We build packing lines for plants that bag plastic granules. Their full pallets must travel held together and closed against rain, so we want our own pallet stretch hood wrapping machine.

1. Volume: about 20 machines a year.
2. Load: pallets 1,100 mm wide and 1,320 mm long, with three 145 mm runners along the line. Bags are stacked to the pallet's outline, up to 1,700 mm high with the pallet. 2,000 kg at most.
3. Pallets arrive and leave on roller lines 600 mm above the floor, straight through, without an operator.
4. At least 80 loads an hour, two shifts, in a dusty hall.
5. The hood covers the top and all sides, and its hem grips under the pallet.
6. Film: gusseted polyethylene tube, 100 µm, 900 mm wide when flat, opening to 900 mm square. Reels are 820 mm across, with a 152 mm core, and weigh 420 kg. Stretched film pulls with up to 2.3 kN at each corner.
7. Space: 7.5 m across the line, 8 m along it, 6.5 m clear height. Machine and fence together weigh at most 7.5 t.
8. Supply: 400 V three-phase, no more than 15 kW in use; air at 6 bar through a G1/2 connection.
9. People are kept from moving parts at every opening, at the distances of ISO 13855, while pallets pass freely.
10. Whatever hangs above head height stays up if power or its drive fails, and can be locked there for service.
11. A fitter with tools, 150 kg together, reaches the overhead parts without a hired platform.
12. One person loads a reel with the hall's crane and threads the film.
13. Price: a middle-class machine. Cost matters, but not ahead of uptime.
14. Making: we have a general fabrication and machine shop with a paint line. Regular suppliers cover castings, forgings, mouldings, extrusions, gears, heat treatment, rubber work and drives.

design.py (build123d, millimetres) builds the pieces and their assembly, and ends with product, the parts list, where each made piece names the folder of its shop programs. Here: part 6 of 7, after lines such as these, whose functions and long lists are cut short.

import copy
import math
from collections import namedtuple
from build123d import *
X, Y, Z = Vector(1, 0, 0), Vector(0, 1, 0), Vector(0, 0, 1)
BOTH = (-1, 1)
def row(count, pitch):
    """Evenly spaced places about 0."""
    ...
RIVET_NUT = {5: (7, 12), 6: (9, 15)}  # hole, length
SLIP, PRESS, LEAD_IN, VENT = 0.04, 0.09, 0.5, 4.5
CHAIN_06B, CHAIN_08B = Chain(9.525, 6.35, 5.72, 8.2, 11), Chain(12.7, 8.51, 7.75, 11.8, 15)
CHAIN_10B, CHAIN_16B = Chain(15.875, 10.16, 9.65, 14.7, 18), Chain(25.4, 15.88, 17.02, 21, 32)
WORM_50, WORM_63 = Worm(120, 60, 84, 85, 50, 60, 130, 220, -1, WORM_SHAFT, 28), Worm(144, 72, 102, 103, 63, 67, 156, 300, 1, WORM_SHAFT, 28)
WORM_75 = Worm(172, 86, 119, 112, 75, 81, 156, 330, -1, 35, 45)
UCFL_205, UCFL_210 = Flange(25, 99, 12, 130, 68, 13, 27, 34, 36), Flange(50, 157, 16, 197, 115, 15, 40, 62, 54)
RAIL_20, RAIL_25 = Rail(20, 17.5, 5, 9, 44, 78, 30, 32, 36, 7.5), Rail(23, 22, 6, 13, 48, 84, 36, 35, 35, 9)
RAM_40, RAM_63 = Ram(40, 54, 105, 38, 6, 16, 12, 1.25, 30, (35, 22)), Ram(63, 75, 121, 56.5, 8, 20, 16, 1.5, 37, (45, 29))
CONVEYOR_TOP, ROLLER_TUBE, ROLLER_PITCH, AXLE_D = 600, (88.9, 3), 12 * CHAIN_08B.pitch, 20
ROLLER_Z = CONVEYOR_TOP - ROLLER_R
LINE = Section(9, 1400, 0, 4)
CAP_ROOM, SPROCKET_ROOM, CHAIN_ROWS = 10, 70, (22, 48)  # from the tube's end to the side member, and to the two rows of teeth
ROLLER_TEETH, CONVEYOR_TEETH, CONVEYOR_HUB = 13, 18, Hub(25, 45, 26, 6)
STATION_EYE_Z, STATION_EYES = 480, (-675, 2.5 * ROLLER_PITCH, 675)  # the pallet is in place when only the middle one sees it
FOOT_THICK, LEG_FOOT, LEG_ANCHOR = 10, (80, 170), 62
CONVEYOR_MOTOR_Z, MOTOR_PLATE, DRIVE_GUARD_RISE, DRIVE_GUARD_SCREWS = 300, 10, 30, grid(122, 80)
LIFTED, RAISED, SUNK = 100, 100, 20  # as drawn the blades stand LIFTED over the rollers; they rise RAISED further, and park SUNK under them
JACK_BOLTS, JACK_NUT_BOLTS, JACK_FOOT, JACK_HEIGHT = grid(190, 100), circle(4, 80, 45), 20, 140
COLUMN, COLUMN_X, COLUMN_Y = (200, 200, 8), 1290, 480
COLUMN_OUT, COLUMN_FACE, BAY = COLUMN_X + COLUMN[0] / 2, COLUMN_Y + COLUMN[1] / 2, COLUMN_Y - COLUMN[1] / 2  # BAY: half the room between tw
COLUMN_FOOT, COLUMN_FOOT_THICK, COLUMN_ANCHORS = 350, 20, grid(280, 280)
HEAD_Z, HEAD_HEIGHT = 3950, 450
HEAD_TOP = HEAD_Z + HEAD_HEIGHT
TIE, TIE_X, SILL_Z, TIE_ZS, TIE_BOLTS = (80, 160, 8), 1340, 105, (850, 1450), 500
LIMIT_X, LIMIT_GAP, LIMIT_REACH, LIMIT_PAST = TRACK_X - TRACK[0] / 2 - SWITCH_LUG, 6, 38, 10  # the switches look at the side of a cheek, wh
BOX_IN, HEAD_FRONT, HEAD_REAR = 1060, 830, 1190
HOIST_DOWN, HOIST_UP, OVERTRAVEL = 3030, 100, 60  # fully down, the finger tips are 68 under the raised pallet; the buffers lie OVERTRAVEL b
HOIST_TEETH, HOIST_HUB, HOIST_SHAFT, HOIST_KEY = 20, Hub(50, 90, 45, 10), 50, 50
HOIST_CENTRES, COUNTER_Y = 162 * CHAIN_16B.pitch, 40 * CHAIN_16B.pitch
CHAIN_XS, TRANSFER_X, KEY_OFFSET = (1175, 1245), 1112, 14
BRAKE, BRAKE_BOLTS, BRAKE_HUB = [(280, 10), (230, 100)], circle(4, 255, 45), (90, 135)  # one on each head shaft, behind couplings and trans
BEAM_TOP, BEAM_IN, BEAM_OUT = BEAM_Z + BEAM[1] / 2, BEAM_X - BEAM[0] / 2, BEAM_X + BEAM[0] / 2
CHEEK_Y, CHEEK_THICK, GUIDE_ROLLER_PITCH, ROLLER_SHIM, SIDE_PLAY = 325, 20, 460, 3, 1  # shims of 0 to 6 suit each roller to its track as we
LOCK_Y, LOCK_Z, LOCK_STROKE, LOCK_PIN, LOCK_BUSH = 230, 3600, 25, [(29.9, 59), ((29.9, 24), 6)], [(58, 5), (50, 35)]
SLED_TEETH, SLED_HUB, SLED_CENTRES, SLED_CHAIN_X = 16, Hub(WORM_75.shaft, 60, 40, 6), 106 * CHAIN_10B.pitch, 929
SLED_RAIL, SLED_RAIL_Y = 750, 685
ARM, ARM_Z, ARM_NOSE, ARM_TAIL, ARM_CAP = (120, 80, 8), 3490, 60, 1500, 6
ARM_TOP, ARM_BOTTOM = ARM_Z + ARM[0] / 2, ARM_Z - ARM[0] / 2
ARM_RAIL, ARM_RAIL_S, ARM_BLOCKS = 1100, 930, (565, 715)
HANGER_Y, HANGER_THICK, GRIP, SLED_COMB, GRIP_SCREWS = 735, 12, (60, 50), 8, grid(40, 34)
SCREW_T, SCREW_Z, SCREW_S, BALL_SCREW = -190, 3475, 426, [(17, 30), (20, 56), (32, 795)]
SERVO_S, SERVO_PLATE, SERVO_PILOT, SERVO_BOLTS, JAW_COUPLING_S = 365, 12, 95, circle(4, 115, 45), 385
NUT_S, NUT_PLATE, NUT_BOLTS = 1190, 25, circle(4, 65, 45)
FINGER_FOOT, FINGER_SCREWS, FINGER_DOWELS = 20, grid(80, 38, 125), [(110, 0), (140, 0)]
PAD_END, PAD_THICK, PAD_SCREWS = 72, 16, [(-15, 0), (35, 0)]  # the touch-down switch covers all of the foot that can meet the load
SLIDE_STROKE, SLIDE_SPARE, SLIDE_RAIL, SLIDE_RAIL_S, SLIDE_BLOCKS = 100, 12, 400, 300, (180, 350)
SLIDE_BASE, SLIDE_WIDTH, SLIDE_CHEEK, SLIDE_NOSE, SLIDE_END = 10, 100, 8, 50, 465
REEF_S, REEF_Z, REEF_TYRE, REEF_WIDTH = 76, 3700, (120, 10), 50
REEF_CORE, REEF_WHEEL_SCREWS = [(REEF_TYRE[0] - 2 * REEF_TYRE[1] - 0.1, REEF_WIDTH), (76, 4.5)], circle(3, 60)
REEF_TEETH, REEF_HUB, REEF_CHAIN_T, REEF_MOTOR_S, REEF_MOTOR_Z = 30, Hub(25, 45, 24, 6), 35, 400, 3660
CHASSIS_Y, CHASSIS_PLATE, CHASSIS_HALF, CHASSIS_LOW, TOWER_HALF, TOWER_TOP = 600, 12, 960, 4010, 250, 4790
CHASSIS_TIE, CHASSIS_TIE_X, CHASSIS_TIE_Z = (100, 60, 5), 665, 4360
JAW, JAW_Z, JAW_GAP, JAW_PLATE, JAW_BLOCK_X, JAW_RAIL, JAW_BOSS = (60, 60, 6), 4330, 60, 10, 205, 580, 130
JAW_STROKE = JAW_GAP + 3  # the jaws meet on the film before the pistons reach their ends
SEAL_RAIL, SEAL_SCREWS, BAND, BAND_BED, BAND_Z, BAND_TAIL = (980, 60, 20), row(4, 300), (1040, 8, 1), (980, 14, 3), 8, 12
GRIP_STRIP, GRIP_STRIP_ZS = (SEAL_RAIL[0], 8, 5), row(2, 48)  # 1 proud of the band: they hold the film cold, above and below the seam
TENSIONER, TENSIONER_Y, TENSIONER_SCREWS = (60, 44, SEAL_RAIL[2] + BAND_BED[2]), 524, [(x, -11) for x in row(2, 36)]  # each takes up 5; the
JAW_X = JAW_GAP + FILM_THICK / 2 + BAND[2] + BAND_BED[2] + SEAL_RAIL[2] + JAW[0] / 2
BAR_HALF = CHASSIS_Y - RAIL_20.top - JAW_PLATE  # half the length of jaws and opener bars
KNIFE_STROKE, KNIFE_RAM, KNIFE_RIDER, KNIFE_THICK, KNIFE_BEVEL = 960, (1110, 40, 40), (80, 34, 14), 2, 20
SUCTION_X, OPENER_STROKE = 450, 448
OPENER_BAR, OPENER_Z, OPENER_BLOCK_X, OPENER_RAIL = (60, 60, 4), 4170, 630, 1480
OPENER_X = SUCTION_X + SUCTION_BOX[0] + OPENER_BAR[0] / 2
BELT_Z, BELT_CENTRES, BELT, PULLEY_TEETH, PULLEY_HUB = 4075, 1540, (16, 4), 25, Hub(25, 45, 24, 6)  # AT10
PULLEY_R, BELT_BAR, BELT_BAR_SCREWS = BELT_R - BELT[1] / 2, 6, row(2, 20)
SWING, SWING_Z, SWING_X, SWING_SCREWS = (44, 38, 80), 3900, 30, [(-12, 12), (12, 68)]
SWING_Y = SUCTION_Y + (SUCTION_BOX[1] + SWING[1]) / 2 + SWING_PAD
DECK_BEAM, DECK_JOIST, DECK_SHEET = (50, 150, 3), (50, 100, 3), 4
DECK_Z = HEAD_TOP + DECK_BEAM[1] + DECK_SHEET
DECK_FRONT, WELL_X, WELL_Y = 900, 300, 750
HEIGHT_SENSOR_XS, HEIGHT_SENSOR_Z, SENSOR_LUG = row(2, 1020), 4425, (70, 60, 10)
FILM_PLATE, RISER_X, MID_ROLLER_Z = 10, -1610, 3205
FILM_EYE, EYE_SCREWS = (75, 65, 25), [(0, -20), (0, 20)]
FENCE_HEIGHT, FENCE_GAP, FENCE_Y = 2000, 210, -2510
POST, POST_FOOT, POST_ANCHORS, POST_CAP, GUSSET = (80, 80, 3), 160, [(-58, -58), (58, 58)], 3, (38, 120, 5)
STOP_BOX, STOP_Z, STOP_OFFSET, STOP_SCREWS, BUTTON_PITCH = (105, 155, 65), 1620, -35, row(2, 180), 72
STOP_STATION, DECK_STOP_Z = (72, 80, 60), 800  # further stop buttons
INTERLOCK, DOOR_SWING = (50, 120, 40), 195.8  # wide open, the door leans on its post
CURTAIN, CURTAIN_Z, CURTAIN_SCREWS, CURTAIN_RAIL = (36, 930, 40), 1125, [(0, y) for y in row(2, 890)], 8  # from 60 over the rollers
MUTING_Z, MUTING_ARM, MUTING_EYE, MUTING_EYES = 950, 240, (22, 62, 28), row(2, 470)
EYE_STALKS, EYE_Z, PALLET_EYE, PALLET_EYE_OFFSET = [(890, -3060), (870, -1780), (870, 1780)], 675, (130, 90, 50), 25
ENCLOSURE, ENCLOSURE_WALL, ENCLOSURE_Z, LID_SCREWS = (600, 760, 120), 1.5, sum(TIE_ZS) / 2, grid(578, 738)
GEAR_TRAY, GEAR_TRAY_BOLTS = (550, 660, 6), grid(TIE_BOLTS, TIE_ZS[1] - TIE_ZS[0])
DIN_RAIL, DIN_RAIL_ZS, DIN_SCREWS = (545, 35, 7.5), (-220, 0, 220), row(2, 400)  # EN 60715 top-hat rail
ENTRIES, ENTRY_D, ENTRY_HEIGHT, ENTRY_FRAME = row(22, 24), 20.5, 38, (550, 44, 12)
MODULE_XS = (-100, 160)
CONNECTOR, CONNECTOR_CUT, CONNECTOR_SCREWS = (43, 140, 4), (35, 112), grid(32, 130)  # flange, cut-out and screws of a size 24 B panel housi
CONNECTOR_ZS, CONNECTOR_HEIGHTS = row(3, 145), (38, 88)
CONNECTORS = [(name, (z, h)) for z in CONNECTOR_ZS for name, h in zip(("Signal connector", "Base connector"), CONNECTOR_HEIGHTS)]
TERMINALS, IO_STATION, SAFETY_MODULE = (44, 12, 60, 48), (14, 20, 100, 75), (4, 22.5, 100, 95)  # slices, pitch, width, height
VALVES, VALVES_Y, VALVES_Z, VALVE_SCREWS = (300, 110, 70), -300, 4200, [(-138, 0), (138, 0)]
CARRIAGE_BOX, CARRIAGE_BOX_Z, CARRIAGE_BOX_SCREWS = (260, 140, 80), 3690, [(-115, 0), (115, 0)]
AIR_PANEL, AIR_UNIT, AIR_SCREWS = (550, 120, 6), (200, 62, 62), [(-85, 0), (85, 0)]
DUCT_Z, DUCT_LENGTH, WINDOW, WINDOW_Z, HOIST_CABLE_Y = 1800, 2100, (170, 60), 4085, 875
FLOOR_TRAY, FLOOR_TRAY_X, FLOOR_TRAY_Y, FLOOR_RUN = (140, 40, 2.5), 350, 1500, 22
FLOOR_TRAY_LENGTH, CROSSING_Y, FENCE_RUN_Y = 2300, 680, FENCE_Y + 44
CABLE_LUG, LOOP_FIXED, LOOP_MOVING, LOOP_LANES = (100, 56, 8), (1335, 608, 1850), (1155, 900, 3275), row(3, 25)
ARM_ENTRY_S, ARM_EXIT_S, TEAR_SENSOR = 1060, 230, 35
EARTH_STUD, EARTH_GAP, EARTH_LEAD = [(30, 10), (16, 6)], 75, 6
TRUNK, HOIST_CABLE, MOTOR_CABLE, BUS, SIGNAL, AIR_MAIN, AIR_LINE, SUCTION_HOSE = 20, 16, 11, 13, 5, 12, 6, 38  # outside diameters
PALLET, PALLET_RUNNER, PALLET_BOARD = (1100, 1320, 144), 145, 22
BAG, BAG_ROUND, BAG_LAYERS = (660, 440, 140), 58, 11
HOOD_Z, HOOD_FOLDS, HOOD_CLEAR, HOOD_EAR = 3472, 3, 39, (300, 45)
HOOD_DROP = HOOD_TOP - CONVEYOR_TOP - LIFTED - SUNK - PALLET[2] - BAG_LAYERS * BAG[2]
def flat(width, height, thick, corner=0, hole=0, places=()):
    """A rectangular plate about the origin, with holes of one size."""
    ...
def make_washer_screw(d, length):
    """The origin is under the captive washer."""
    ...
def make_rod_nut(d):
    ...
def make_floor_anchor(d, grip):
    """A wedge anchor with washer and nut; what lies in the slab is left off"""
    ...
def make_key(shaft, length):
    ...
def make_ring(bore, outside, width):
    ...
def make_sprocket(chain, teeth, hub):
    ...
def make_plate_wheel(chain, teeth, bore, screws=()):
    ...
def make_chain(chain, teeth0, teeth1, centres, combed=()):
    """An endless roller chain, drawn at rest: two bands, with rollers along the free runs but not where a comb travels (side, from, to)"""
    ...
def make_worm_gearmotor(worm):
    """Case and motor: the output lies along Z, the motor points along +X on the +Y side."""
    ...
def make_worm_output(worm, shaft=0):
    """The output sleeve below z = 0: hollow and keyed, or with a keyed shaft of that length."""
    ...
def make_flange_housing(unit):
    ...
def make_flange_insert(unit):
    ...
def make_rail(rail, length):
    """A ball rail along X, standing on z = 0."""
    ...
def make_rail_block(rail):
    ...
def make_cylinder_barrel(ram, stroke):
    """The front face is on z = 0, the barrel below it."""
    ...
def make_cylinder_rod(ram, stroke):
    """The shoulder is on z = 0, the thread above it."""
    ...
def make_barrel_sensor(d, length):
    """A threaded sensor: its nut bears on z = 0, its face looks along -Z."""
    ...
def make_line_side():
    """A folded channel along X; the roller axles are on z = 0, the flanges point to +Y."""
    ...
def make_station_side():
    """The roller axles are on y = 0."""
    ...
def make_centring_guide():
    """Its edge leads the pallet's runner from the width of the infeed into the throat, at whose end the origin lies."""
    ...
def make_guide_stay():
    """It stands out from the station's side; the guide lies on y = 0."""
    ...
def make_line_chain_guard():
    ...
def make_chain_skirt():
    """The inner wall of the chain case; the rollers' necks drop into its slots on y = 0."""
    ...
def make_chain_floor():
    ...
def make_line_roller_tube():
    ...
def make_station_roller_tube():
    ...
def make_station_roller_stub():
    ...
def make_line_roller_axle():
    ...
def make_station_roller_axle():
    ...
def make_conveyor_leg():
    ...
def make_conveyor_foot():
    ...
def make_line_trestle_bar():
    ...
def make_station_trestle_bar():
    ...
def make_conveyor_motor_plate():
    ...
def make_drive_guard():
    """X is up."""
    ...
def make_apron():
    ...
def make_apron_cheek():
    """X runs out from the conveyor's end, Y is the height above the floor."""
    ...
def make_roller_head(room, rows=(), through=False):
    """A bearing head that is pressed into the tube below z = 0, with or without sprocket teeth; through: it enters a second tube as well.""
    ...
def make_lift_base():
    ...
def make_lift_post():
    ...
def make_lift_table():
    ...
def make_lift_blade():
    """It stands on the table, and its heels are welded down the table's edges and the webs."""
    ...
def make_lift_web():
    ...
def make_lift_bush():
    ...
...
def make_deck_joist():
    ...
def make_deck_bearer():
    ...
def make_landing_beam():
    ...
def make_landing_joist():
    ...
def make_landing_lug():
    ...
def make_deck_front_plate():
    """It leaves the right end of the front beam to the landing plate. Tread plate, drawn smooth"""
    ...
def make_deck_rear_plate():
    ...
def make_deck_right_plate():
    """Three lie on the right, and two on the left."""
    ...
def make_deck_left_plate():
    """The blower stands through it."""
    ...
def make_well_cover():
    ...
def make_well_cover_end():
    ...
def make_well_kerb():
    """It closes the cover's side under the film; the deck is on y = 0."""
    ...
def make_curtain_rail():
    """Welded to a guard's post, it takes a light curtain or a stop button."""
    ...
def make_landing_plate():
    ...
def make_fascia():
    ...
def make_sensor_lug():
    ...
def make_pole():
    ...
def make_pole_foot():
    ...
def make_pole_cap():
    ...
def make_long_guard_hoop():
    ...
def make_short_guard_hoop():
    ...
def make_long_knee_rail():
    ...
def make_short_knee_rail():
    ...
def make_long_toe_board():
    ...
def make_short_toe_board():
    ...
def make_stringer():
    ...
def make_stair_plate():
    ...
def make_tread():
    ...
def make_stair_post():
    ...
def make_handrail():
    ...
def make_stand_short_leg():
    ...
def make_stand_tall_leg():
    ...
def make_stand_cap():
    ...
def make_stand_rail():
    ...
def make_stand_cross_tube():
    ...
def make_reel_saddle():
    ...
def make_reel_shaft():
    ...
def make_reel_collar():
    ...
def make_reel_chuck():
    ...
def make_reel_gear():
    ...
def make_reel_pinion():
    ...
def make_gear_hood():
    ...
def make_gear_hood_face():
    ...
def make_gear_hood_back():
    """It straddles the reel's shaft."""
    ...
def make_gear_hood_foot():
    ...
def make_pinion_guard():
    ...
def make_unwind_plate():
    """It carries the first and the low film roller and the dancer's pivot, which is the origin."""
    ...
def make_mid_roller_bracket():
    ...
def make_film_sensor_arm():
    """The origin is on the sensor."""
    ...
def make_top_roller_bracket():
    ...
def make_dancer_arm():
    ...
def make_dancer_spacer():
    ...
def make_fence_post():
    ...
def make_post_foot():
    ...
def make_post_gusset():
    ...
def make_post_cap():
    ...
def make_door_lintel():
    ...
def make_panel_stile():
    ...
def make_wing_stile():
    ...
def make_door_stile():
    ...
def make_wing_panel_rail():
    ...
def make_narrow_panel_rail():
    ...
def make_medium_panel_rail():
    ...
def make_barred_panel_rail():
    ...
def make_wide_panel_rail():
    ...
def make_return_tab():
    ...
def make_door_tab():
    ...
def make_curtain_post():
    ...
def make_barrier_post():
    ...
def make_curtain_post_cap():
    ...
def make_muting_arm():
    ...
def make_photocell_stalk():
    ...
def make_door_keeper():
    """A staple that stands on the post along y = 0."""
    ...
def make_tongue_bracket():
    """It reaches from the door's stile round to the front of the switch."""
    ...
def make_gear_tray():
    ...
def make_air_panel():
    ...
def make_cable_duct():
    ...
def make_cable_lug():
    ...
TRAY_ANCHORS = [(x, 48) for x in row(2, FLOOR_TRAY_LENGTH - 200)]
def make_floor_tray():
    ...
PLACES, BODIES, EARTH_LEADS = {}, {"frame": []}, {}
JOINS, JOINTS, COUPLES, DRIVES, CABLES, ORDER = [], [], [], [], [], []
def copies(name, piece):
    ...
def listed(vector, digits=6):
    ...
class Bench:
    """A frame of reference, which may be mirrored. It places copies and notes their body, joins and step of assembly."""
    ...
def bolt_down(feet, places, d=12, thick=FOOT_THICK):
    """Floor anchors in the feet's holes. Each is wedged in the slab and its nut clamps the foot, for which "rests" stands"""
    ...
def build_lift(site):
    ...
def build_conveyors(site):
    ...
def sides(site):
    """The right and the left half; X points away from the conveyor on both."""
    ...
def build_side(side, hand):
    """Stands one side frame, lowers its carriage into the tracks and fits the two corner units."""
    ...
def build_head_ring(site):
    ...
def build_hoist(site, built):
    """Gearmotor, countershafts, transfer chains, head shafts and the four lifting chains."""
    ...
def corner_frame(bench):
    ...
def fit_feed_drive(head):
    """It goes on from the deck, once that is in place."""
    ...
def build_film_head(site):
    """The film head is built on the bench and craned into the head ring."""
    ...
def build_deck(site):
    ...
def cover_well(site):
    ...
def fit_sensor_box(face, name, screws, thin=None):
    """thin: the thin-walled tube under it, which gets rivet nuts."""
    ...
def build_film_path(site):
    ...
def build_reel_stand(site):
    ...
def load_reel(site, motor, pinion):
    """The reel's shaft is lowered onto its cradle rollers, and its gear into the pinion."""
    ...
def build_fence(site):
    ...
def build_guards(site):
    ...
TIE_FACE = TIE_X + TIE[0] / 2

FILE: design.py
class Run:
    """A cable or hose, laid in straight runs whose corners are rounded to five diameters, and in free loops from body to body."""

    def __init__(self, d, bench, start, finish="black rubber"):
        self.d, self.bench, self.finish, self.points = d, bench, finish, [[bench.body, bench.point(start), None]]

    def on(self, bench):
        self.bench = bench
        return self

    def go(self, **moves):
        """Along the bench's axes, in the order given, to these coordinates."""
        for name, value in moves.items():
            axis, here = self.bench.axes["xyz".index(name)], self.points[-1][1]
            move = axis * (value - (here - self.bench.origin).dot(axis))
            if move.length > 0.1:
                self.points.append([self.bench.body, here + move, None])
        return self

    def slant(self, **moves):
        """The same in one straight run."""
        count = len(self.points)
        del self.go(**moves).points[count:-1]
        return self

    def loop(self, leaving, bench, point, arriving):
        self.points[-1][2] = self.bench.way(leaving)
        self.points.append([bench.body, bench.point(point), bench.way(arriving)])
        return self.on(bench)

    def plug(self, unit, socket, order=""):
        """Ends in a copy's socket, (point, way out) in its own coordinates, after moves along the axes of order."""
        point, front = (spot(unit, Vector(socket[0]) + socket[1] * out) for out in (0, 5 * self.d))
        self.go(**{name: (front - self.bench.origin).dot(self.bench.axes["xyz".index(name)]) for name in order})
        self.points.append([self.bench.body, point, None])
        self.end()

    def end(self):
        through, spots = [], [point for _, point, _ in self.points]
        for (body, here, way), last, following in zip(self.points, [spots[0], *spots], [*spots[1:], spots[-1]]):
            before, after = here - last, following - here
            cut = min(5 * self.d, 0.48 * before.length, 0.48 * after.length)
            if way is None and cut:
                through += [[body, listed(here + run.normalized() * side * cut, 1), listed(run.normalized())] for side, run in zip(BOTH, (before, after))]
            else:
                through.append([body, listed(here, 1), listed((before + after).normalized() if way is None else way)])
        CABLES.append({"d": self.d, "finish": self.finish, "through": through})


def spot(unit, point=(0, 0, 0)):
    """Where a point of a copy lies."""
    name, _, number = unit.rpartition("-")
    return (PLACES[name][int(number) - 1] * Pos(point)).position


def every(name):
    return [f"{name}-{k + 1}" for k in range(len(PLACES[name]))]


def driver(joint):
    return next(entry["by"][0] for entry in DRIVES if entry["joint"] == joint)


def motor_socket(start, along, box, diameter, length, way):
    return Vector(start) + along * 0.32 * length + (box * 0.63 + way * 0.3) * diameter, way


def worm_socket(worm, way):
    return motor_socket((worm.length / 2 + 20, worm.centres, 0), X, Y * worm.box, worm.motor_d, worm.motor_length, way)


def ports(ram, stroke, way, first=15):
    return [(way * (ram.square / 2 - 2) - Z * depth, way) for depth in (first, ram.length + stroke - 15)]


BARREL_SOCKET = ((0, 0, 25), Z)


def fit_electrics(site):
    wall = site.at((TIE_FACE, 0, ENCLOSURE_Z), Y, Z, X)
    box = wall.put("Terminal box")
    for end in BOTH:
        wall.put("Cable entry", (0, end * (ENCLOSURE[1] + ENTRY_FRAME[2]) / 2, ENTRY_HEIGHT), Y * end, z=Y, glue=box)
    for name, place in CONNECTORS:
        face = wall.at((ENCLOSURE[0] / 2, *place), -Z, Y, X)
        face.put(name, way=[Z * 20, X * -150])
        face.screws("Button screw M4x8", [(x, y, CONNECTOR[2]) for x, y in CONNECTOR_SCREWS])
    tray = wall.at((0, 0, ENCLOSURE_WALL + GEAR_TRAY[2])).aside()
    tray.put("Gear tray", (0, 0, -GEAR_TRAY[2] / 2))
    rails = tray.put("Top-hat rail", [(0, z, 0) for z in DIN_RAIL_ZS])
    tray.screws("Button screw M5x6", [(x, z, 1) for x in DIN_SCREWS for z in DIN_RAIL_ZS])
    for name, x, k in (("Terminal strip", 0, 0), ("Fieldbus station", MODULE_XS[0], 1), ("Safety module", MODULE_XS[1], 1), ("Terminal strip", 0, 2)):
        tray.put(name, (x, DIN_RAIL_ZS[k], 0), X, 600, clamp=rails[k])
    wall.bring(tray, "gear tray", Z, 150)
    wall.screws("Bolt M8x16", [(x, z, ENCLOSURE_WALL + GEAR_TRAY[2]) for x, z in GEAR_TRAY_BOLTS], then=[Z * 150])
    wall.put("Terminal box lid", (0, 0, ENCLOSURE[2] + 1))
    wall.screws("Button screw M6x10", [(x, z, ENCLOSURE[2] + 2) for x, z in LID_SCREWS])

    panel = site.at((-TIE_FACE - AIR_PANEL[2], 0, TIE_ZS[1]), -Y, Z, -X)
    panel.put("Air panel", (0, 0, -AIR_PANEL[2] / 2))
    panel.screws("Bolt M8x16", [(x, 0, 0) for x in row(2, TIE_BOLTS)])
    fit_sensor_box(panel, "Air service unit", AIR_SCREWS)


def lay_floor_trays(site):
    for end in BOTH:
        bolt_down([site.put("Floor tray", (FLOOR_TRAY_X, end * FLOOR_TRAY_Y, 0), x=Y)], TRAY_ANCHORS, 6, FLOOR_TRAY[2])


class Harness:
    """Hands out the terminal box's entries, and the lanes in the floor trays and in the duct."""

    def __init__(self, site):
        self.site, self.free = site, {end: list(ENTRIES) for end in BOTH}
        self.shared = {}
        self.tray, self.duct = {end: FLOOR_TRAY_X + FLOOR_TRAY[0] / 2 - 4 for end in BOTH}, COLUMN_Y + DECK_BEAM[1] / 2 - 6

    def leave(self, d, end, toward):
        """From the upper or lower terminal strip, by the free entry that lies furthest toward the front or the rear."""
        y = self.shared.pop((end, toward), None) if d == SIGNAL else None
        if y is None:
            y = self.free[end].pop(-1 if toward > 0 else 0)
            if d == SIGNAL:  # two of them share a grommet
                y, self.shared[end, toward] = y + toward * SIGNAL, y - toward * SIGNAL
        return Run(d, self.site, (TIE_FACE + ENTRY_HEIGHT, y, ENCLOSURE_Z + end * (DIN_RAIL_ZS[-1] + TERMINALS[2] / 2)))

    def floor(self, d, y, side):
        """Under the sill, along a floor tray to y, and up or over its left or right wall."""
        toward = 1 if y > 0 else -1
        self.tray[toward] -= d
        run = self.leave(d, -1, toward).go(z=CONVEYOR_TOP).slant(x=TIE_FACE + 7 * d, z=250)
        run.go(z=d / 2 + 3, x=self.tray[toward] + d / 2, y=y).go(z=FLOOR_RUN + 7 * d + 20)
        return run.go(x=FLOOR_TRAY_X + side * (FLOOR_TRAY[0] / 2 + 7 * d), z=FLOOR_RUN) if side else run

    def head(self, d):
        """Up the duct to the windows in the head ring."""
        self.duct -= d + 2
        return self.leave(d, 1, 1).go(z=DUCT_Z - 200 + COLUMN_FACE - self.duct, y=self.duct + d / 2).go(z=WINDOW_Z)


def wire_floor(site, harness):
    harness.leave(SIGNAL, -1, -1).go(z=SIGNAL, x=LIMIT_X).go(z=40).plug("Limit switch-1", BARREL_SOCKET, "yz")
    for name in ("entry", "infeed", "station", "outfeed"):
        motor, socket = driver(name), worm_socket(WORM_63, -Z)
        harness.floor(MOTOR_CABLE, spot(motor, socket[0] + X * 60).Y, -1 if name == "entry" else 0).plug(motor, socket, "xzy")
    harness.floor(MOTOR_CABLE, 1100, -1).plug(driver("reel drive"), worm_socket(WORM_63, -Z), "xz")
    harness.floor(MOTOR_CABLE, COLUMN_FACE, -1).plug(driver("lift"), motor_socket((30, 110, 100), Y, -X, 176, 380, Y), "xz")
    harness.floor(SIGNAL, 12 - CROSSING_Y, -1).go(x=-LIMIT_X).plug("Limit switch-3", BARREL_SOCKET, "z")
    harness.floor(SIGNAL, CROSSING_Y, -1).plug("Dancer switch-1", BARREL_SOCKET, "xyz")
    run = harness.floor(SIGNAL, -CROSSING_Y, -1).go(x=-COLUMN_OUT - SIGNAL, z=70, y=20 - COLUMN_FACE)
    run.go(z=MID_ROLLER_Z - 130).plug("Film end sensor-1", ((0, -FILM_EYE[1] / 2, 12), -Y), "yx")
    sockets = [(way * CURTAIN[0] / 2 + Vector(0, 45 - CURTAIN[1] / 2, 20), way) for way in (X, -X)]
    for k, curtain in enumerate(every("Light curtain")):
        socket = min(sockets, key=lambda socket: spot(curtain, socket[0]).length)
        post = spot(curtain, socket[1] * (POST[0] / 2 + 8) - Z * 20)
        if post.Z > DECK_Z:
            harness.head(SIGNAL).go(z=DECK_Z - 40 - 8 * k).plug(curtain, socket, "yxz")
        else:
            harness.floor(SIGNAL, post.Y, 1 if post.X > 0 else -1).go(x=post.X).plug(curtain, socket, "zxy")
    for eye in every("Muting sensor"):
        starts = [spot(curtain, (x, MUTING_Z + 70 - CURTAIN_Z, 14)) for curtain in every("Light curtain") for x in row(2, CURTAIN[0])]
        Run(SIGNAL, site, min(starts, key=lambda point: (point - spot(eye)).length)).plug(eye, ((-MUTING_EYE[0] / 2, 0, 14), -X), "y")
    for eye, y in zip(every("Station photocell"), STATION_EYES):
        harness.floor(SIGNAL, y + 45, 0).plug(eye, BARREL_SOCKET, "xy")
    for box in every("Stop station"):
        socket = ((22, -STOP_STATION[1] / 2, 48), -Y)
        under = spot(box, socket[0])
        if under.Z > DECK_Z:
            harness.head(SIGNAL).go(z=DECK_Z - 32, y=under.Y + 70).go(z=under.Z - 60).plug(box, socket, "xy")
        elif under.X > COLUMN_OUT:
            harness.leave(SIGNAL, -1, -1).go(z=SIGNAL).plug(box, socket, "xy")
        else:
            harness.floor(SIGNAL, under.Y, 1 if under.X > 0 else -1).plug(box, socket, "x")
    for eye, (_, y) in zip(every("Pallet photocell"), EYE_STALKS):
        harness.floor(SIGNAL, y - 25, 1).plug(eye, ((-PALLET_EYE_OFFSET, -PALLET_EYE[1] / 2, 10), -Y), "x")
    for unit, socket, beside, height in (("Door switch-1", (-18, -INTERLOCK[1] / 2, 10), -95, 200), ("Stop box-1", (STOP_OFFSET + 30, -STOP_BOX[1] / 2, 25), 90, 1470)):
        post = spot(unit, (beside, 0, 10))
        side = 1 if post.X > 0 else -1
        run = harness.floor(SIGNAL, FENCE_RUN_Y, side).go(x=side * (LINE.width / 2 + 150)).go(z=FENCE_GAP + 10, x=post.X)
        run.go(z=FLOOR_RUN, y=post.Y).go(z=height).plug(unit, (socket, -Y), "x")


def air_from_unit(site, k):
    return Run(AIR_MAIN, site, spot("Air service unit-1", (-AIR_UNIT[0] / 2, 18 * k, AIR_UNIT[2] / 2)), "blue plastic")


def wire_corner(beam, name, sled):
    """From the carriage box over the sled to the arm; the lines arch above the arm, and the sensor cables run inside it."""
    sled = corner_frame(beam.on(sled))
    arm, slide = sled.on(name + " arm"), sled.on(name + " roller slide")
    outlets = [(BEAM_OUT - CARRIAGE_BOX[2], 15 * k + 15, CARRIAGE_BOX_Z - 40) for k in range(7)]
    for depth in (130, 175):
        Run(MOTOR_CABLE, beam, outlets.pop()).loop(-X, sled, (SERVO_S - depth, SCREW_T, SCREW_Z + 70), -Z).end()
    runs = []
    for d, lane, t in zip((AIR_LINE, AIR_LINE, SIGNAL, SIGNAL, MOTOR_CABLE), row(5, 9), (-24, -16, -3, 3, 20)):
        run = Run(d, beam, outlets.pop()).loop(-X, sled, (SERVO_S, lane - 105, ARM_TOP + 20), X).go(x=ARM_BLOCKS[0])
        runs.append(run.loop((X + Z).normalized(), arm, (ARM_ENTRY_S, t, ARM_TOP + 70), -Z))
    for run, port in zip(runs, ports(RAM_40, SLIDE_STROKE, -X)):
        run.go(z=ARM_TOP + 10).plug(driver(slide.body), port, "xyz")
    runs[2].go(z=ARM_Z + 20, x=ARM_NOSE - ARM_CAP + TEAR_SENSOR).end()
    runs[3].go(z=ARM_Z, x=ARM_EXIT_S).go(z=ARM_BOTTOM - FINGER_FOOT - PAD_THICK / 2, x=PAD_END).end()
    runs[4].go(z=ARM_TOP + 10, x=ARM_ENTRY_S - 120).loop(-X, slide, (REEF_MOTOR_S + 330, SLIDE_WIDTH, REEF_Z - 8), -X)
    runs[4].plug(driver(name + " reefing"), worm_socket(WORM_50, X))


def wire_carriage(side, hand, feeds):
    """Motor trunk, bus and air hang in a loop behind the rear column."""
    carriage = side.on("hoist" if hand == "right" else "left carriage")
    for run, lane in zip(feeds, LOOP_LANES):
        run.on(side).go(x=COLUMN_OUT + 70 - lane, y=LOOP_FIXED[1], z=LOOP_FIXED[2] + 130 - lane).go(x=LOOP_FIXED[0] + lane, z=LOOP_FIXED[2] - 40)
        run.loop(-Z, carriage, Vector(LOOP_MOVING) + Vector(lane, 0, -30), Z).go(z=BEAM_TOP + 10, y=BAY - 24).go(z=CARRIAGE_BOX_Z + lane)
        run.go(x=BEAM_OUT - CARRIAGE_BOX[2] + 15, y=CARRIAGE_BOX[0] / 2).end()
    run = Run(MOTOR_CABLE, carriage, (BEAM_OUT - CARRIAGE_BOX[2] / 2, 0, CARRIAGE_BOX_Z - CARRIAGE_BOX[1] / 2)).go(z=BEAM_TOP + 15)
    run.plug(driver(hand + " sleds"), worm_socket(WORM_75, X), "xz")
    wire_corner(carriage.at(y=-Y), "front " + hand, hand + " sleds")
    wire_corner(carriage, "rear " + hand, f"rear {hand} sled")

def wire_head_side(side, hand, limit, brake, height_sensor):
    """What one valve terminal feeds and reads."""
    jaw, bar = side.on(hand + " seal jaw"), side.on("opener" if hand == "right" else "left opener")
    fronts = [(BOX_IN - VALVES[2], VALVES_Y + y, VALVES_Z + 40) for y in row(10, 22)]
    unders = [(BOX_IN - 8 - 7 * k, VALVES_Y + 120 - 20 * k, VALVES_Z - VALVES[1] / 2) for k in range(4)]
    hose = lambda start: Run(AIR_LINE, side, start, "blue plastic")
    for port in ports(RAM_63, JAW_STROKE, -X, 65):
        hose(fronts.pop()).plug(driver(jaw.body), port, "xz")
    for end in BOTH:
        for x in row(2, 20):
            run = hose(fronts.pop()).loop(-X, bar, (OPENER_X + 60 + x, end * 250, SWING_Z + SWING[2] + 45 - x), -X)
            run.go(y=end * SWING_Y, x=SUCTION_X + SWING_X + x, z=SWING_Z + SWING[2]).end()
        run = Run(SIGNAL, side, fronts.pop()).go(x=OPENER_X).loop(-X, jaw, (JAW_BLOCK_X + 40, end * (BAR_HALF - 15), JAW_Z - 80), -X)
        run.go(x=JAW_X - (JAW[0] + TENSIONER[2]) / 2, z=JAW_Z - TENSIONER[1] / 2).end()
        if hand == "right":
            run = hose(fronts.pop()).go(x=OPENER_X).loop(-X, jaw, (JAW_BLOCK_X + 40, end * (KNIFE_RAM[0] / 2 - 28), JAW_Z - 80), -X)
            run.go(x=JAW_X + 70, z=JAW_Z + (JAW[1] + KNIFE_RAM[2]) / 2).go(x=JAW_X + KNIFE_RAM[1] / 2).end()
    lanes = [COLUMN_Y - WINDOW[0] / 2 + 12 + 8 * k for k in range(4)]
    for port in ports(RAM_40, LOCK_STROKE, X):
        hose(unders.pop()).go(z=WINDOW_Z + 16, y=lanes.pop()).plug(driver(hand + " hoist lock"), port, "xyz")
    Run(SIGNAL, side, unders.pop()).go(z=WINDOW_Z + 16, y=lanes.pop()).plug(brake, ((BRAKE[1][0] / 2, 0, 70), X), "xy")
    Run(SIGNAL, side, (BOX_IN - 12, VALVES_Y - 90, VALVES_Z - VALVES[1] / 2)).go(z=HEAD_Z - 15).plug(limit, BARREL_SOCKET, "yxz")
    run = Run(SIGNAL, side, unders.pop()).go(z=WINDOW_Z + 16, y=lanes.pop(), x=COLUMN_X + 20).go(y=15 - HEAD_FRONT, z=HEAD_TOP + 25, x=HEIGHT_SENSOR_XS[1] + 50)
    run.go(y=-HEAD_FRONT - 10, z=HEAD_TOP - 10).plug(height_sensor, BARREL_SOCKET, "yzx")


def wire_head(site, harness):
    spine, front, under = BOX_IN - 45, -CROSSING_Y, VALVES_Z - VALVES[1] / 2
    run = harness.head(HOIST_CABLE).go(x=COLUMN_X, y=HOIST_CABLE_Y)
    run.plug(driver("hoist"), motor_socket((170, 0, 0), X, Z, 250, 520, -Y), "xy")
    harness.head(MOTOR_CABLE).go(x=spine, z=HEAD_TOP + 38).plug(driver("film feed"), worm_socket(WORM_50, X), "yxz")
    harness.head(MOTOR_CABLE).go(x=spine - 60).plug(driver("opener"), worm_socket(WORM_50, -Z), "yxz")
    run = harness.head(MOTOR_CABLE).go(x=spine - 35, y=front).go(x=35 - spine, y=-100).go(x=-CHASSIS_TIE_X - 220)
    run.plug("Blower-1", motor_socket((0, -60, 135), Y, Z, 130, 200, -X), "zy")
    harness.head(BUS).go(x=spine - 18, y=front - 20).go(x=-spine, y=VALVES_Y - 60, z=under).end()
    harness.head(BUS).go(x=spine, y=VALVES_Y, z=under).end()
    air_from_unit(site, 1).go(y=COLUMN_Y, z=WINDOW_Z, x=-spine).go(y=VALVES_Y, z=under).end()
    Run(AIR_MAIN, site, (-spine - 20, VALVES_Y - 120, under), "blue plastic").go(z=WINDOW_Z, y=front - 40, x=spine + 20).go(y=VALVES_Y - 120, z=under).end()
    run = Run(SIGNAL, site, spot("Air service unit-1", (55, 100, AIR_UNIT[2] / 2))).go(z=DUCT_Z - 150, y=COLUMN_Y + 20)
    run.go(z=WINDOW_Z - 16, x=18 - spine, y=VALVES_Y - 30).go(z=under).end()
    for (hand, side), *units in zip(sides(site).items(), every("Limit switch")[1::2], every("Safety brake"), every("Height sensor")[::-1]):
        wire_head_side(side, hand, *units)
    spigot, over = OPENER_X + OPENER_BAR[0] / 2 + 40, CHASSIS_TIE_X - 170
    Run(SUCTION_HOSE, site, spot("Blower-1", (-70, 0, 45)), "grey plastic").loop(-X, site.on("left opener"), (-spigot, 0, OPENER_Z), X).end()
    run = Run(SUCTION_HOSE, site, spot("Blower-1", (70, 0, 45)), "grey plastic").go(x=-over, y=-CHASSIS_Y + 60)
    run.loop(-Y, site, (-WELL_X - 60, -CHASSIS_Y - 45, HEAD_TOP + 25), X).go(x=WELL_X + 60).loop(X, site, (over, -CHASSIS_Y + 60, HEAD_TOP + 50), Y)
    run.go(y=0, x=CHASSIS_TIE_X + 70).loop(X, site.on("opener"), (spigot, 0, OPENER_Z), -X).end()


def wire_terminal_box(site):
    """From the connectors to the rails, and from the terminal strips to the modules between them."""
    wall, edge, back = site.at((TIE_FACE, 0, ENCLOSURE_Z), Y, Z, X), TERMINALS[2] / 2, ENCLOSURE[0] / 2 - 12
    (low, high), top = CONNECTOR_HEIGHTS, ENCLOSURE_WALL + GEAR_TRAY[2] + DIN_RAIL[2] + TERMINALS[3]
    for end in BOTH:
        for x, y in ((190, -35), (170, -20)):  # brakes and thermal contacts; encoders
            Run(BUS, wall, (back, end * (CONNECTOR_ZS[-1] - 55 - y), low)).loop(-X, wall, (x, end * (DIN_RAIL_ZS[-1] - edge), low), Y * end).end()
        for x, y in ((-60, -15), (60, 15)):  # motors
            Run(TRUNK, wall, (back, end * (CONNECTOR_ZS[-1] + y), high)).loop(-X, wall, (x, end * DIN_RAIL_ZS[-1], top), Vector(-2, end, -2).normalized()).end()
        for x in MODULE_XS:
            Run(BUS, wall, (x - 20, end * (DIN_RAIL_ZS[-1] - edge), ENTRY_HEIGHT), "blue plastic").go(y=end * IO_STATION[2] / 2).end()
    Run(BUS, wall, (back, -40, high)).loop(-X, wall, (215, -90, high - 22), (-X - Y).normalized()).loop((-X - Y).normalized(), wall, (90, edge - DIN_RAIL_ZS[-1], top - 8), -Y).end()
    Run(SIGNAL, wall, (back, 30, low), "green plastic").go(x=ENTRIES[-2], y=IO_STATION[2] - 15).go(x=0, y=IO_STATION[2] / 2).end()
    Run(MOTOR_CABLE, wall, (back, 0, low), "yellow plastic").go(x=MODULE_XS[1] + SAFETY_MODULE[0] * SAFETY_MODULE[1] / 2).end()


def bond(site, harness):
    """Earth leads: from the terminal strip to the right frame, across the portal's painted joints, and from each motor on the floor to its stand."""
    lug, green = (Z * sum(length for _, length in EARTH_STUD), Z), "#7aa82a plastic"
    for lead, studs in EARTH_LEADS.items():
        if lead == "supply":
            run = harness.leave(EARTH_LEAD, 1, -1).go(z=TIE_ZS[1] + 110)
            run.finish = green
            run.plug(studs[0], lug, "zy")
            continue
        far = (studs[1], lug) if studs[1:] else (driver(lead), worm_socket(WORM_63, Z if lead == "reel drive" else -Z))
        (a, out), (b, back) = [(spot(unit, point), spot(unit, point + way) - spot(unit, point)) for unit, (point, way) in ((studs[0], lug), far)]
        Run(EARTH_LEAD, site, a, green).loop(out, site, b, -back).end()


def wire(site):
    wire_terminal_box(site)
    harness = Harness(site)
    wire_floor(site, harness)
    across = air_from_unit(site, -1).go(y=CROSSING_Y + 25, z=FLOOR_RUN + 50).go(x=COLUMN_OUT + 70 - LOOP_LANES[-1], z=200)
    wire_carriage(site, "right", [harness.leave(d, 1, 1).go(z=DUCT_Z - 200 + lane) for d, lane in zip((TRUNK, BUS), LOOP_LANES)] + [across])
    feeds = [harness.floor(d, CROSSING_Y + 100 + lane, -1).go(x=-COLUMN_X, z=400 + lane, y=LOOP_FIXED[1]) for d, lane in zip((TRUNK, BUS), LOOP_LANES)]
    wire_carriage(sides(site)["left"], "left", feeds + [air_from_unit(site, 0).go(y=BAY)])
    wire_head(site, harness)
    bond(site, harness)


def hang_hood(site):
    """The hood grips the fingers, unfolds as they sink, and stays on the load; it is drawn as a stiff cap that lies loose"""
    site.on("lift").joint("hood", "slide", (0, 0, HOOD_Z), -Z, (0, HOOD_DROP), loose=True, after={"hoist": -HOIST_DOWN, "left carriage": -HOIST_DOWN}).put("Hood", (0, 0, HOOD_Z), "opened")


LOAD = ["pallet", *(f"bag layer {k + 1}" for k in range(BAG_LAYERS))]


def bring_load(site):
    """The pallet only stands on the blades, and each layer only lies on the one below: all stay on the rollers when the blades sink under them."""
    floor, stack = CONVEYOR_TOP + LIFTED, site.on("lift").aside()
    pallet, *layers = [stack.joint(name, "slide", (0, 0, floor), Z, (0, SUNK), loose=True, after=dict.fromkeys(LOAD[k + 1:], SUNK)) for k, name in enumerate(LOAD)]
    pallet.put("Pallet", (0, 0, floor))
    for k, layer in enumerate(layers):
        layer.put("Bag layer", (0, 0, floor + PALLET[2] + (k + 0.5) * BAG[2]), x=X * (-1) ** k)
    site.bring(stack, "load", -Y, 5000)


if __name__ == "__main__":
    site = Bench()
    build_lift(site)
    lay_floor_trays(site)
    build_conveyors(site)
    lifting = {hand: build_side(side, hand) for hand, side in sides(site).items()}
    build_head_ring(site)
    build_hoist(site, lifting)
    build_film_head(site)
    build_deck(site)
    fit_feed_drive(site)
    cover_well(site)
    reel_drive = build_reel_stand(site)
    build_film_path(site)
    load_reel(site, *reel_drive)
    fit_electrics(site)
    build_fence(site)
    build_guards(site)
    wire(site)
    site.put("Film web", way="threaded")
    bring_load(site)
    hang_hood(site)
    assembly = Compound(children=[
        *copies("Line side", make_line_side()),  # Line side
        *copies("Station side", make_station_side()),  # Station side
        *copies("Centring guide", make_centring_guide()),  # Centring guide
        *copies("Guide stay", make_guide_stay()),  # Guide stay
        *copies("Line chain guard", make_line_chain_guard()),  # Line chain guard
        *copies("Chain skirt", make_chain_skirt()),  # Chain skirt
        *copies("Chain floor", make_chain_floor()),  # Chain floor
        *copies("Line roller tube", make_line_roller_tube()),  # Line roller tube
        *copies("Station roller tube", make_station_roller_tube()),  # Station roller tube
        *copies("Station roller stub", make_station_roller_stub()),  # Station roller stub
        *copies("Line roller axle", make_line_roller_axle()),  # Line roller axle
        *copies("Station roller axle", make_station_roller_axle()),  # Station roller axle
        *copies("Conveyor leg", make_conveyor_leg()),  # Conveyor leg
        *copies("Conveyor foot", make_conveyor_foot()),  # Conveyor foot
        *copies("Line trestle bar", make_line_trestle_bar()),  # Line trestle bar
        *copies("Station trestle bar", make_station_trestle_bar()),  # Station trestle bar
        *copies("Conveyor motor plate", make_conveyor_motor_plate()),  # Conveyor motor plate
        *copies("Drive guard", make_drive_guard()),  # Drive guard
        *copies("Apron", make_apron()),  # Apron
        *copies("Apron cheek", make_apron_cheek()),  # Apron cheek
        *copies("Lift base", make_lift_base()),  # Lift base
        *copies("Lift post", make_lift_post()),  # Lift post
        *copies("Lift table", make_lift_table()),  # Lift table
        *copies("Lift blade", make_lift_blade()),  # Lift blade
        *copies("Lift web", make_lift_web()),  # Lift web
        *copies("Lift bush", make_lift_bush()),  # Lift bush
        *copies("Lift sleeve", make_lift_sleeve()),  # Lift sleeve
        *copies("Column", make_column()),  # Column
        *copies("Column foot", make_column_foot()),  # Column foot
        *copies("Column cap", make_column_cap()),  # Column cap
        *copies("Side tie", make_side_tie()),  # Side tie
        *copies("Sill", make_sill()),  # Sill
        *copies("Lock tie", make_lock_tie()),  # Lock tie
        *copies("Lock bush", make_lock_bush()),  # Lock bush
        *copies("Lock pin", make_lock_pin()),  # Lock pin
        *copies("Lock flange", make_lock_flange()),  # Lock flange
        *copies("Guide track", make_guide_track()),  # Guide track
        *copies("Buffer pad", make_buffer_pad()),  # Buffer pad
        *copies("Switch lug", make_switch_lug()),  # Switch lug
        *copies("Idler plate", make_idler_plate()),  # Idler plate
        *copies("Box floor", make_box_floor()),  # Box floor
        *copies("Box inner web", make_box_inner_web()),  # Box inner web
        *copies("Box outer web", make_box_outer_web()),  # Box outer web
        *copies("Box end", make_box_end()),  # Box end
        *copies("Head panel", make_head_panel()),  # Head panel
        *copies("Nut plate", make_nut_plate()),  # Nut plate
        *copies("Motor beam", make_motor_beam()),  # Motor beam
        *copies("Motor seat", make_motor_seat()),  # Motor seat
        *copies("Motor shim", make_motor_shim()),  # Motor shim
        *copies("Head shaft", make_head_shaft()),  # Head shaft
        *copies("Countershaft", make_countershaft()),  # Countershaft
        *copies("Coupling half", make_coupling_half()),  # Coupling half
        *copies("Side beam", make_side_beam()),  # Side beam
        *copies("Bracket pad", make_bracket_pad()),  # Bracket pad
        *copies("Idler pad", make_idler_pad()),  # Idler pad
        *copies("Beam cap", make_beam_cap()),  # Beam cap
        *copies("Carriage plate", make_carriage_plate()),  # Carriage plate
        *copies("Carriage cheek", make_carriage_cheek()),  # Carriage cheek
        *copies("Buffer striker", make_buffer_striker()),  # Buffer striker
        *copies("Chain anchor", make_chain_anchor()),  # Chain anchor
        *copies("Anchor clamp", make_anchor_clamp()),  # Anchor clamp
        *copies("Hoist comb", make_hoist_comb()),  # Hoist comb
        *copies("Clamp sleeve", make_clamp_sleeve()),  # Clamp sleeve
        *copies("Lock lug", make_lock_lug()),  # Lock lug
        *copies("Sled motor bracket", make_sled_motor_bracket()),  # Sled motor bracket
        *copies("Sled plate", make_sled_plate()),  # Sled plate
        *copies("Sled cheek", make_sled_cheek()),  # Sled cheek
        *copies("Cheek shim", make_cheek_shim()),  # Cheek shim
        *copies("Servo plate", make_servo_plate()),  # Servo plate
        *copies("Thrust plate", make_thrust_plate()),  # Thrust plate
        *copies("Chain hanger", make_chain_hanger()),  # Chain hanger
        *copies("Sled comb", make_sled_comb()),  # Sled comb
        *copies("Comb spacer", make_comb_spacer()),  # Comb spacer
        *copies("Arm", make_arm()),  # Arm
        *copies("Arm nose cap", make_arm_nose_cap()),  # Arm nose cap
        *copies("Arm tail cap", make_arm_tail_cap()),  # Arm tail cap
        *copies("Nut bracket", make_nut_bracket()),  # Nut bracket
        *copies("Cylinder bracket", make_cylinder_bracket()),  # Cylinder bracket
        *copies("Finger blade", make_finger_blade()),  # Finger blade
        *copies("Finger horn", make_finger_horn()),  # Finger horn
        *copies("Finger spine", make_finger_spine()),  # Finger spine
        *copies("Finger rib", make_finger_rib()),  # Finger rib
        *copies("Finger foot", make_finger_foot()),  # Finger foot
        *copies("Wear strip", make_wear_strip()),  # Wear strip
        *copies("Finger roller", make_finger_roller()),  # Finger roller
        *copies("Finger spacer", make_finger_spacer()),  # Finger spacer
        *copies("Slide base", make_slide_base()),  # Slide base
        *copies("Slide long cheek", make_slide_long_cheek()),  # Slide long cheek
        *copies("Slide short cheek", make_slide_short_cheek()),  # Slide short cheek
        *copies("Slide lug", make_slide_lug()),  # Slide lug
        *copies("Reefing core", make_reefing_core()),  # Reefing core
        *copies("Reefing tyre", make_reefing_tyre()),  # Reefing tyre
        *copies("Reefing axle", make_reefing_axle()),  # Reefing axle
        *copies("Reefing spacer", make_reefing_spacer()),  # Reefing spacer
        *copies("Chain shroud", make_chain_shroud()),  # Chain shroud
        *copies("Shroud plate", make_shroud_plate()),  # Shroud plate
        *copies("Head plate", make_head_plate()),  # Head plate
        *copies("Head tie", make_head_tie()),  # Head tie
        *copies("Head foot", make_head_foot()),  # Head foot
        *copies("Cylinder bar", make_cylinder_bar()),  # Cylinder bar
        *copies("Blower seat", make_blower_seat()),  # Blower seat
        *copies("Spring seat", make_spring_seat()),  # Spring seat
        *copies("Seal jaw", make_seal_jaw()),  # Seal jaw
        *copies("Jaw end plate", make_jaw_end_plate()),  # Jaw end plate
        *copies("Jaw boss", make_jaw_boss()),  # Jaw boss
        *copies("Sealing rail", make_sealing_rail()),  # Sealing rail
        *copies("Knife", make_knife()),  # Knife
        *copies("Film guide", make_film_guide()),  # Film guide
        *copies("Guide bar", make_guide_bar()),  # Guide bar
        *copies("Feed tube", make_feed_tube()),  # Feed tube
        *copies("Feed hub", make_feed_hub()),  # Feed hub
        *copies("Feed shaft", make_feed_shaft()),  # Feed shaft
        *copies("Feed stub", make_feed_stub()),  # Feed stub
        *copies("Feed sleeve", make_feed_sleeve()),  # Feed sleeve
        *copies("Feed cover", make_feed_cover()),  # Feed cover
        *copies("Film roller tube", make_film_roller_tube()),  # Film roller tube
        *copies("Film roller axle", make_film_roller_axle()),  # Film roller axle
        *copies("Feed motor plate", make_feed_motor_plate()),  # Feed motor plate
        *copies("Feed spacer", make_feed_spacer()),  # Feed spacer
        *copies("Nip lever", make_nip_lever()),  # Nip lever
        *copies("Lever bush", make_lever_bush()),  # Lever bush
        *copies("Release shaft", make_release_shaft()),  # Release shaft
        *copies("Release handle", make_release_handle()),  # Release handle
        *copies("Opener bar", make_opener_bar()),  # Opener bar
        *copies("Hose spigot", make_hose_spigot()),  # Hose spigot
        *copies("Opener end plate", make_opener_end_plate()),  # Opener end plate
        *copies("Suction box", make_suction_box()),  # Suction box
        *copies("Swing pad", make_swing_pad()),  # Swing pad
        *copies("Suction box cap", make_suction_box_cap()),  # Suction box cap
        *copies("Corner clamp", make_corner_clamp()),  # Corner clamp
        *copies("Belt grip", make_belt_grip()),  # Belt grip
        *copies("Opener motor bracket", make_opener_motor_bracket()),  # Opener motor bracket
        *copies("Deck front beam", make_deck_front_beam()),  # Deck front beam
        *copies("Deck side beam", make_deck_side_beam()),  # Deck side beam
        *copies("Deck cross beam", make_deck_cross_beam()),  # Deck cross beam
        *copies("Deck joist", make_deck_joist()),  # Deck joist
        *copies("Deck bearer", make_deck_bearer()),  # Deck bearer
        *copies("Landing beam", make_landing_beam()),  # Landing beam
        *copies("Landing joist", make_landing_joist()),  # Landing joist
        *copies("Landing lug", make_landing_lug()),  # Landing lug
        *copies("Deck front plate", make_deck_front_plate()),  # Deck front plate
        *copies("Deck rear plate", make_deck_rear_plate()),  # Deck rear plate
        *copies("Deck right plate", make_deck_right_plate()),  # Deck right plate
        *copies("Deck left plate", make_deck_left_plate()),  # Deck left plate
        *copies("Well kerb", make_well_kerb()),  # Well kerb
        *copies("Well cover", make_well_cover()),  # Well cover
        *copies("Well cover end", make_well_cover_end()),  # Well cover end
        *copies("Curtain rail", make_curtain_rail()),  # Curtain rail
        *copies("Landing plate", make_landing_plate()),  # Landing plate
        *copies("Fascia", make_fascia()),  # Fascia
        *copies("Sensor lug", make_sensor_lug()),  # Sensor lug
        *copies("Pole", make_pole()),  # Pole
        *copies("Pole foot", make_pole_foot()),  # Pole foot
        *copies("Pole cap", make_pole_cap()),  # Pole cap
        *copies("Long guard hoop", make_long_guard_hoop()),  # Long guard hoop
        *copies("Short guard hoop", make_short_guard_hoop()),  # Short guard hoop
        *copies("Long knee rail", make_long_knee_rail()),  # Long knee rail
        *copies("Short knee rail", make_short_knee_rail()),  # Short knee rail
        *copies("Long toe board", make_long_toe_board()),  # Long toe board
        *copies("Short toe board", make_short_toe_board()),  # Short toe board
        *copies("Stringer", make_stringer()),  # Stringer
        *copies("Stair plate", make_stair_plate()),  # Stair plate
        *copies("Tread", make_tread()),  # Tread
        *copies("Stair post", make_stair_post()),  # Stair post
        *copies("Handrail", make_handrail()),  # Handrail
        *copies("Stand short leg", make_stand_short_leg()),  # Stand short leg
        *copies("Stand tall leg", make_stand_tall_leg()),  # Stand tall leg
        *copies("Stand cap", make_stand_cap()),  # Stand cap
        *copies("Stand rail", make_stand_rail()),  # Stand rail
        *copies("Stand pad", make_bracket_pad()),  # Stand pad
        *copies("Stand cross tube", make_stand_cross_tube()),  # Stand cross tube
        *copies("Reel saddle", make_reel_saddle()),  # Reel saddle
        *copies("Reel shaft", make_reel_shaft()),  # Reel shaft
        *copies("Reel chuck", make_reel_chuck()),  # Reel chuck
        *copies("Reel collar", make_reel_collar()),  # Reel collar
        *copies("Reel gear", make_reel_gear()),  # Reel gear
        *copies("Reel pinion", make_reel_pinion()),  # Reel pinion
        *copies("Reel motor bracket", make_reel_motor_bracket()),  # Reel motor bracket
        *copies("Gear hood", make_gear_hood()),  # Gear hood
        *copies("Gear hood face", make_gear_hood_face()),  # Gear hood face
        *copies("Gear hood back", make_gear_hood_back()),  # Gear hood back
        *copies("Gear hood foot", make_gear_hood_foot()),  # Gear hood foot
        *copies("Pinion guard", make_pinion_guard()),  # Pinion guard
        *copies("Unwind plate", make_unwind_plate()),  # Unwind plate
        *copies("Mid roller bracket", make_mid_roller_bracket()),  # Mid roller bracket
        *copies("Film sensor arm", make_film_sensor_arm()),  # Film sensor arm
        *copies("Top roller bracket", make_top_roller_bracket()),  # Top roller bracket
        *copies("Dancer arm", make_dancer_arm()),  # Dancer arm
        *copies("Dancer spacer", make_dancer_spacer()),  # Dancer spacer
        *copies("Fence post", make_fence_post()),  # Fence post
        *copies("Post foot", make_post_foot()),  # Post foot
        *copies("Post gusset", make_post_gusset()),  # Post gusset
        *copies("Post cap", make_post_cap()),  # Post cap
        *copies("Door lintel", make_door_lintel()),  # Door lintel
        *copies("Panel stile", make_panel_stile()),  # Panel stile
        *copies("Wing stile", make_wing_stile()),  # Wing stile
        *copies("Wing panel rail", make_wing_panel_rail()),  # Wing panel rail
        *copies("Door stile", make_door_stile()),  # Door stile
        *copies("Narrow panel rail", make_narrow_panel_rail()),  # Narrow panel rail
        *copies("Medium panel rail", make_medium_panel_rail()),  # Medium panel rail
        *copies("Barred panel rail", make_barred_panel_rail()),  # Barred panel rail
        *copies("Wide panel rail", make_wide_panel_rail()),  # Wide panel rail
        *copies("Return tab", make_return_tab()),  # Return tab
        *copies("Door tab", make_door_tab()),  # Door tab
        *copies("Door keeper", make_door_keeper()),  # Door keeper
        *copies("Tongue bracket", make_tongue_bracket()),  # Tongue bracket
        *copies("Curtain post", make_curtain_post()),  # Curtain post
        *copies("Barrier post", make_barrier_post()),  # Barrier post
        *copies("Curtain post cap", make_curtain_post_cap()),  # Curtain post cap
        *copies("Muting arm", make_muting_arm()),  # Muting arm
        *copies("Photocell stalk", make_photocell_stalk()),  # Photocell stalk
        *copies("Gear tray", make_gear_tray()),  # Gear tray
        *copies("Air panel", make_air_panel()),  # Air panel
        *copies("Cable duct", make_cable_duct()),  # Cable duct
        *copies("Cable lug", make_cable_lug()),  # Cable lug
        *copies("Floor tray", make_floor_tray()),  # Floor tray
        *copies("Gearmotor 750 W", make_worm_gearmotor(WORM_63)),  # Gearmotor 750 W
        *copies("Gearmotor 750 W shaft", make_worm_output(WORM_63, 75)),  # Gearmotor 750 W shaft
        *copies("Gearmotor 1100 W", make_worm_gearmotor(WORM_75)),  # Gearmotor 1100 W
        *copies("Gearmotor 1100 W shaft", make_worm_output(WORM_75, 75)),  # Gearmotor 1100 W shaft
        *copies("Reel gearmotor", make_worm_gearmotor(WORM_63)),  # Reel gearmotor
        *copies("Reel gearmotor shaft", make_worm_output(WORM_63, 75)),  # Reel gearmotor shaft
        *copies("Rail block 20", make_rail_block(RAIL_20)),  # Rail block 20
        *copies("Cylinder 40x100 rod", make_cylinder_rod(RAM_40, SLIDE_STROKE)),  # Cylinder 40x100 rod
        *copies("Cylinder 40x100", make_cylinder_barrel(RAM_40, SLIDE_STROKE)),  # Cylinder 40x100
        *copies("Floor anchor M6", make_floor_anchor(6, FLOOR_TRAY[2])),  # Floor anchor M6
        *copies("Floor anchor M12", make_floor_anchor(12, FOOT_THICK)),  # Floor anchor M12
        *copies("Floor anchor M20", make_floor_anchor(20, COLUMN_FOOT_THICK)),  # Floor anchor M20
        *copies("Rivet nut M5", make_ring(5, *RIVET_NUT[5])),  # Rivet nut M5
        *copies("Rivet nut M6", make_ring(6, *RIVET_NUT[6])),  # Rivet nut M6
        *copies("Bracket washer", make_ring(13, 37, 3)),  # Bracket washer
        *copies("Earth stud", make_round(EARTH_STUD)),  # Earth stud
        *copies("Roller cap", make_roller_head(CAP_ROOM)),  # Roller cap
        *copies("Roller sprocket head", make_roller_head(SPROCKET_ROOM, CHAIN_ROWS)),  # Roller sprocket head
        *copies("Roller sprocket hub", make_roller_head(SPROCKET_ROOM, CHAIN_ROWS, through=True)),  # Roller sprocket hub
        *copies("Conveyor sprocket", make_sprocket(CHAIN_08B, CONVEYOR_TEETH, CONVEYOR_HUB)),  # Conveyor sprocket
        *copies("Roller chain", make_chain(CHAIN_08B, ROLLER_TEETH, ROLLER_TEETH, ROLLER_PITCH)),  # Roller chain
        *copies("Conveyor drive chain", make_chain(CHAIN_08B, CONVEYOR_TEETH, ROLLER_TEETH, ROLLER_Z - CONVEYOR_MOTOR_Z)),  # Conveyor drive chain
        *copies("Jack", make_jack()),  # Jack
        *copies("Jack screw", make_round([(40, 455)])),  # Jack screw
        *copies("Jack nut", make_ball_nut(40, 63, 96, 93, JACK_NUT_BOLTS)),  # Jack nut
        *copies("Hoist gearmotor", make_hoist_gearmotor()),  # Hoist gearmotor
        *copies("Hoist gearmotor shaft", make_hoist_output()),  # Hoist gearmotor shaft
        *copies("Flange bearing 50", make_flange_housing(UCFL_210)),  # Flange bearing 50
        *copies("Flange bearing 50 insert", make_flange_insert(UCFL_210)),  # Flange bearing 50 insert
        *copies("Hoist sprocket", make_sprocket(CHAIN_16B, HOIST_TEETH, HOIST_HUB)),  # Hoist sprocket
        *copies("Hoist idler", make_plate_wheel(CHAIN_16B, HOIST_TEETH, 40 + 2 * SLIP)),  # Hoist idler
        *copies("Hoist idler ring", make_ring(20.2, 40, CHAIN_XS[1] - CHAIN_XS[0])),  # Hoist idler ring
        *copies("Idler washer", make_ring(21, 37, 3)),  # Idler washer
        *copies("Hoist chain", make_chain(CHAIN_16B, HOIST_TEETH, HOIST_TEETH, HOIST_CENTRES, [(-1, 0, HOIST_CENTRES)])),  # Hoist chain
        *copies("Transfer chain", make_chain(CHAIN_16B, HOIST_TEETH, HOIST_TEETH, COUNTER_Y)),  # Transfer chain
        *copies("Key 14x9", make_key(HOIST_SHAFT, HOIST_KEY)),  # Key 14x9
        *copies("Safety brake", make_safety_brake()),  # Safety brake
        *copies("Safety brake hub", make_brake_hub()),  # Safety brake hub
        *copies("Guide roller", make_guide_roller()),  # Guide roller

        *copies("Roller shim", make_ring(20.2, 40, ROLLER_SHIM)),  # Roller shim
        *copies("Limit switch", make_barrel_sensor(18, 38)),  # Limit switch
        *copies("Buffer", make_buffer()),  # Buffer
        *copies("Cylinder 40x25", make_cylinder_barrel(RAM_40, LOCK_STROKE)),  # Cylinder 40x25
        *copies("Cylinder 40x25 rod", make_cylinder_rod(RAM_40, LOCK_STROKE)),  # Cylinder 40x25 rod
        *copies("Sled sprocket", make_sprocket(CHAIN_10B, SLED_TEETH, SLED_HUB)),  # Sled sprocket
        *copies("Sled idler", make_plate_wheel(CHAIN_10B, SLED_TEETH, 26 + 2 * SLIP)),  # Sled idler
        *copies("Sled idler ring", make_ring(12.2, 26, 22)),  # Sled idler ring
        *copies("Sled chain", make_chain(CHAIN_10B, SLED_TEETH, SLED_TEETH, SLED_CENTRES, [(1, 0, SLED_CENTRES / 3), (-1, 2 * SLED_CENTRES / 3, SLED_CENTRES)])),  # Sled chain
        *copies("Sled rail", make_rail(RAIL_25, SLED_RAIL)),  # Sled rail
        *copies("Arm rail", make_rail(RAIL_25, ARM_RAIL)),  # Arm rail
        *copies("Rail block 25", make_rail_block(RAIL_25)),  # Rail block 25
        *copies("Slide rail", make_rail(RAIL_20, SLIDE_RAIL)),  # Slide rail
        *copies("Arm servo", make_servo()),  # Arm servo
        *copies("Arm servo shaft", make_round([(19, 165)])),  # Arm servo shaft
        *copies("Jaw coupling", make_jaw_coupling()),  # Jaw coupling
        *copies("Thrust unit", make_thrust_unit()),  # Thrust unit
        *copies("Thrust unit ring", make_ring(20, 32, 56)),  # Thrust unit ring
        *copies("Ball screw", make_round(BALL_SCREW)),  # Ball screw
        *copies("Ball nut", make_ball_nut(32, 50, 80, 85, NUT_BOLTS)),  # Ball nut
        *copies("Gearmotor 250 W", make_worm_gearmotor(WORM_50)),  # Gearmotor 250 W
        *copies("Gearmotor 250 W shaft", make_worm_output(WORM_50, 47)),  # Gearmotor 250 W shaft
        *copies("Reefing sprocket", make_sprocket(CHAIN_06B, REEF_TEETH, REEF_HUB)),  # Reefing sprocket
        *copies("Reefing plate wheel", make_plate_wheel(CHAIN_06B, REEF_TEETH, 36, REEF_WHEEL_SCREWS)),  # Reefing plate wheel
        *copies("Reefing chain", make_chain(CHAIN_06B, REEF_TEETH, REEF_TEETH, math.hypot(REEF_MOTOR_S - REEF_S, REEF_MOTOR_Z - REEF_Z))),  # Reefing chain
        *copies("Bearing 6004 inner", make_ring(20, 27, 12)),  # Bearing 6004 inner
        *copies("Bearing 6004 outer", make_ring(27.2, 42, 12)),  # Bearing 6004 outer
        *copies("Bearing 6001 inner", make_ring(12, 17, 8)),  # Bearing 6001 inner
        *copies("Bearing 6001 outer", make_ring(17.2, 28, 8)),  # Bearing 6001 outer
        *copies("Roller pin", make_round([(11.97, 65)])),  # Roller pin
        *copies("Finger shim", make_ring(12.1, 16, 1)),  # Finger shim
        *copies("Dowel", make_round([(12, 28)])),  # Dowel
        *copies("Washer screw M6x30", make_washer_screw(6, 30)),  # Washer screw M6x30
        *copies("Rod nut", make_rod_nut(RAM_40.thread)),  # Rod nut
        *copies("Tear sensor", make_flush_sensor()),  # Tear sensor
        *copies("Touch-down switch", make_touch_pad()),  # Touch-down switch
        *copies("Jaw rail", make_rail(RAIL_20, JAW_RAIL)),  # Jaw rail
        *copies("Opener rail", make_rail(RAIL_20, OPENER_RAIL)),  # Opener rail
        *copies("Cylinder 63x63", make_cylinder_barrel(RAM_63, JAW_STROKE)),  # Cylinder 63x63
        *copies("Cylinder 63x63 rod", make_cylinder_rod(RAM_63, JAW_STROKE)),  # Cylinder 63x63 rod
        *copies("Heating band", make_heating_band()),  # Heating band
        *copies("Band bed", flat(*BAND_BED)),  # Band bed
        *copies("Grip strip", flat(*GRIP_STRIP)),  # Grip strip
        *copies("Band tensioner", make_band_tensioner()),  # Band tensioner
        *copies("Belt clamp bar", flat(GRIP[0], BELT[0] - 0.2, BELT_BAR)),  # Belt clamp bar
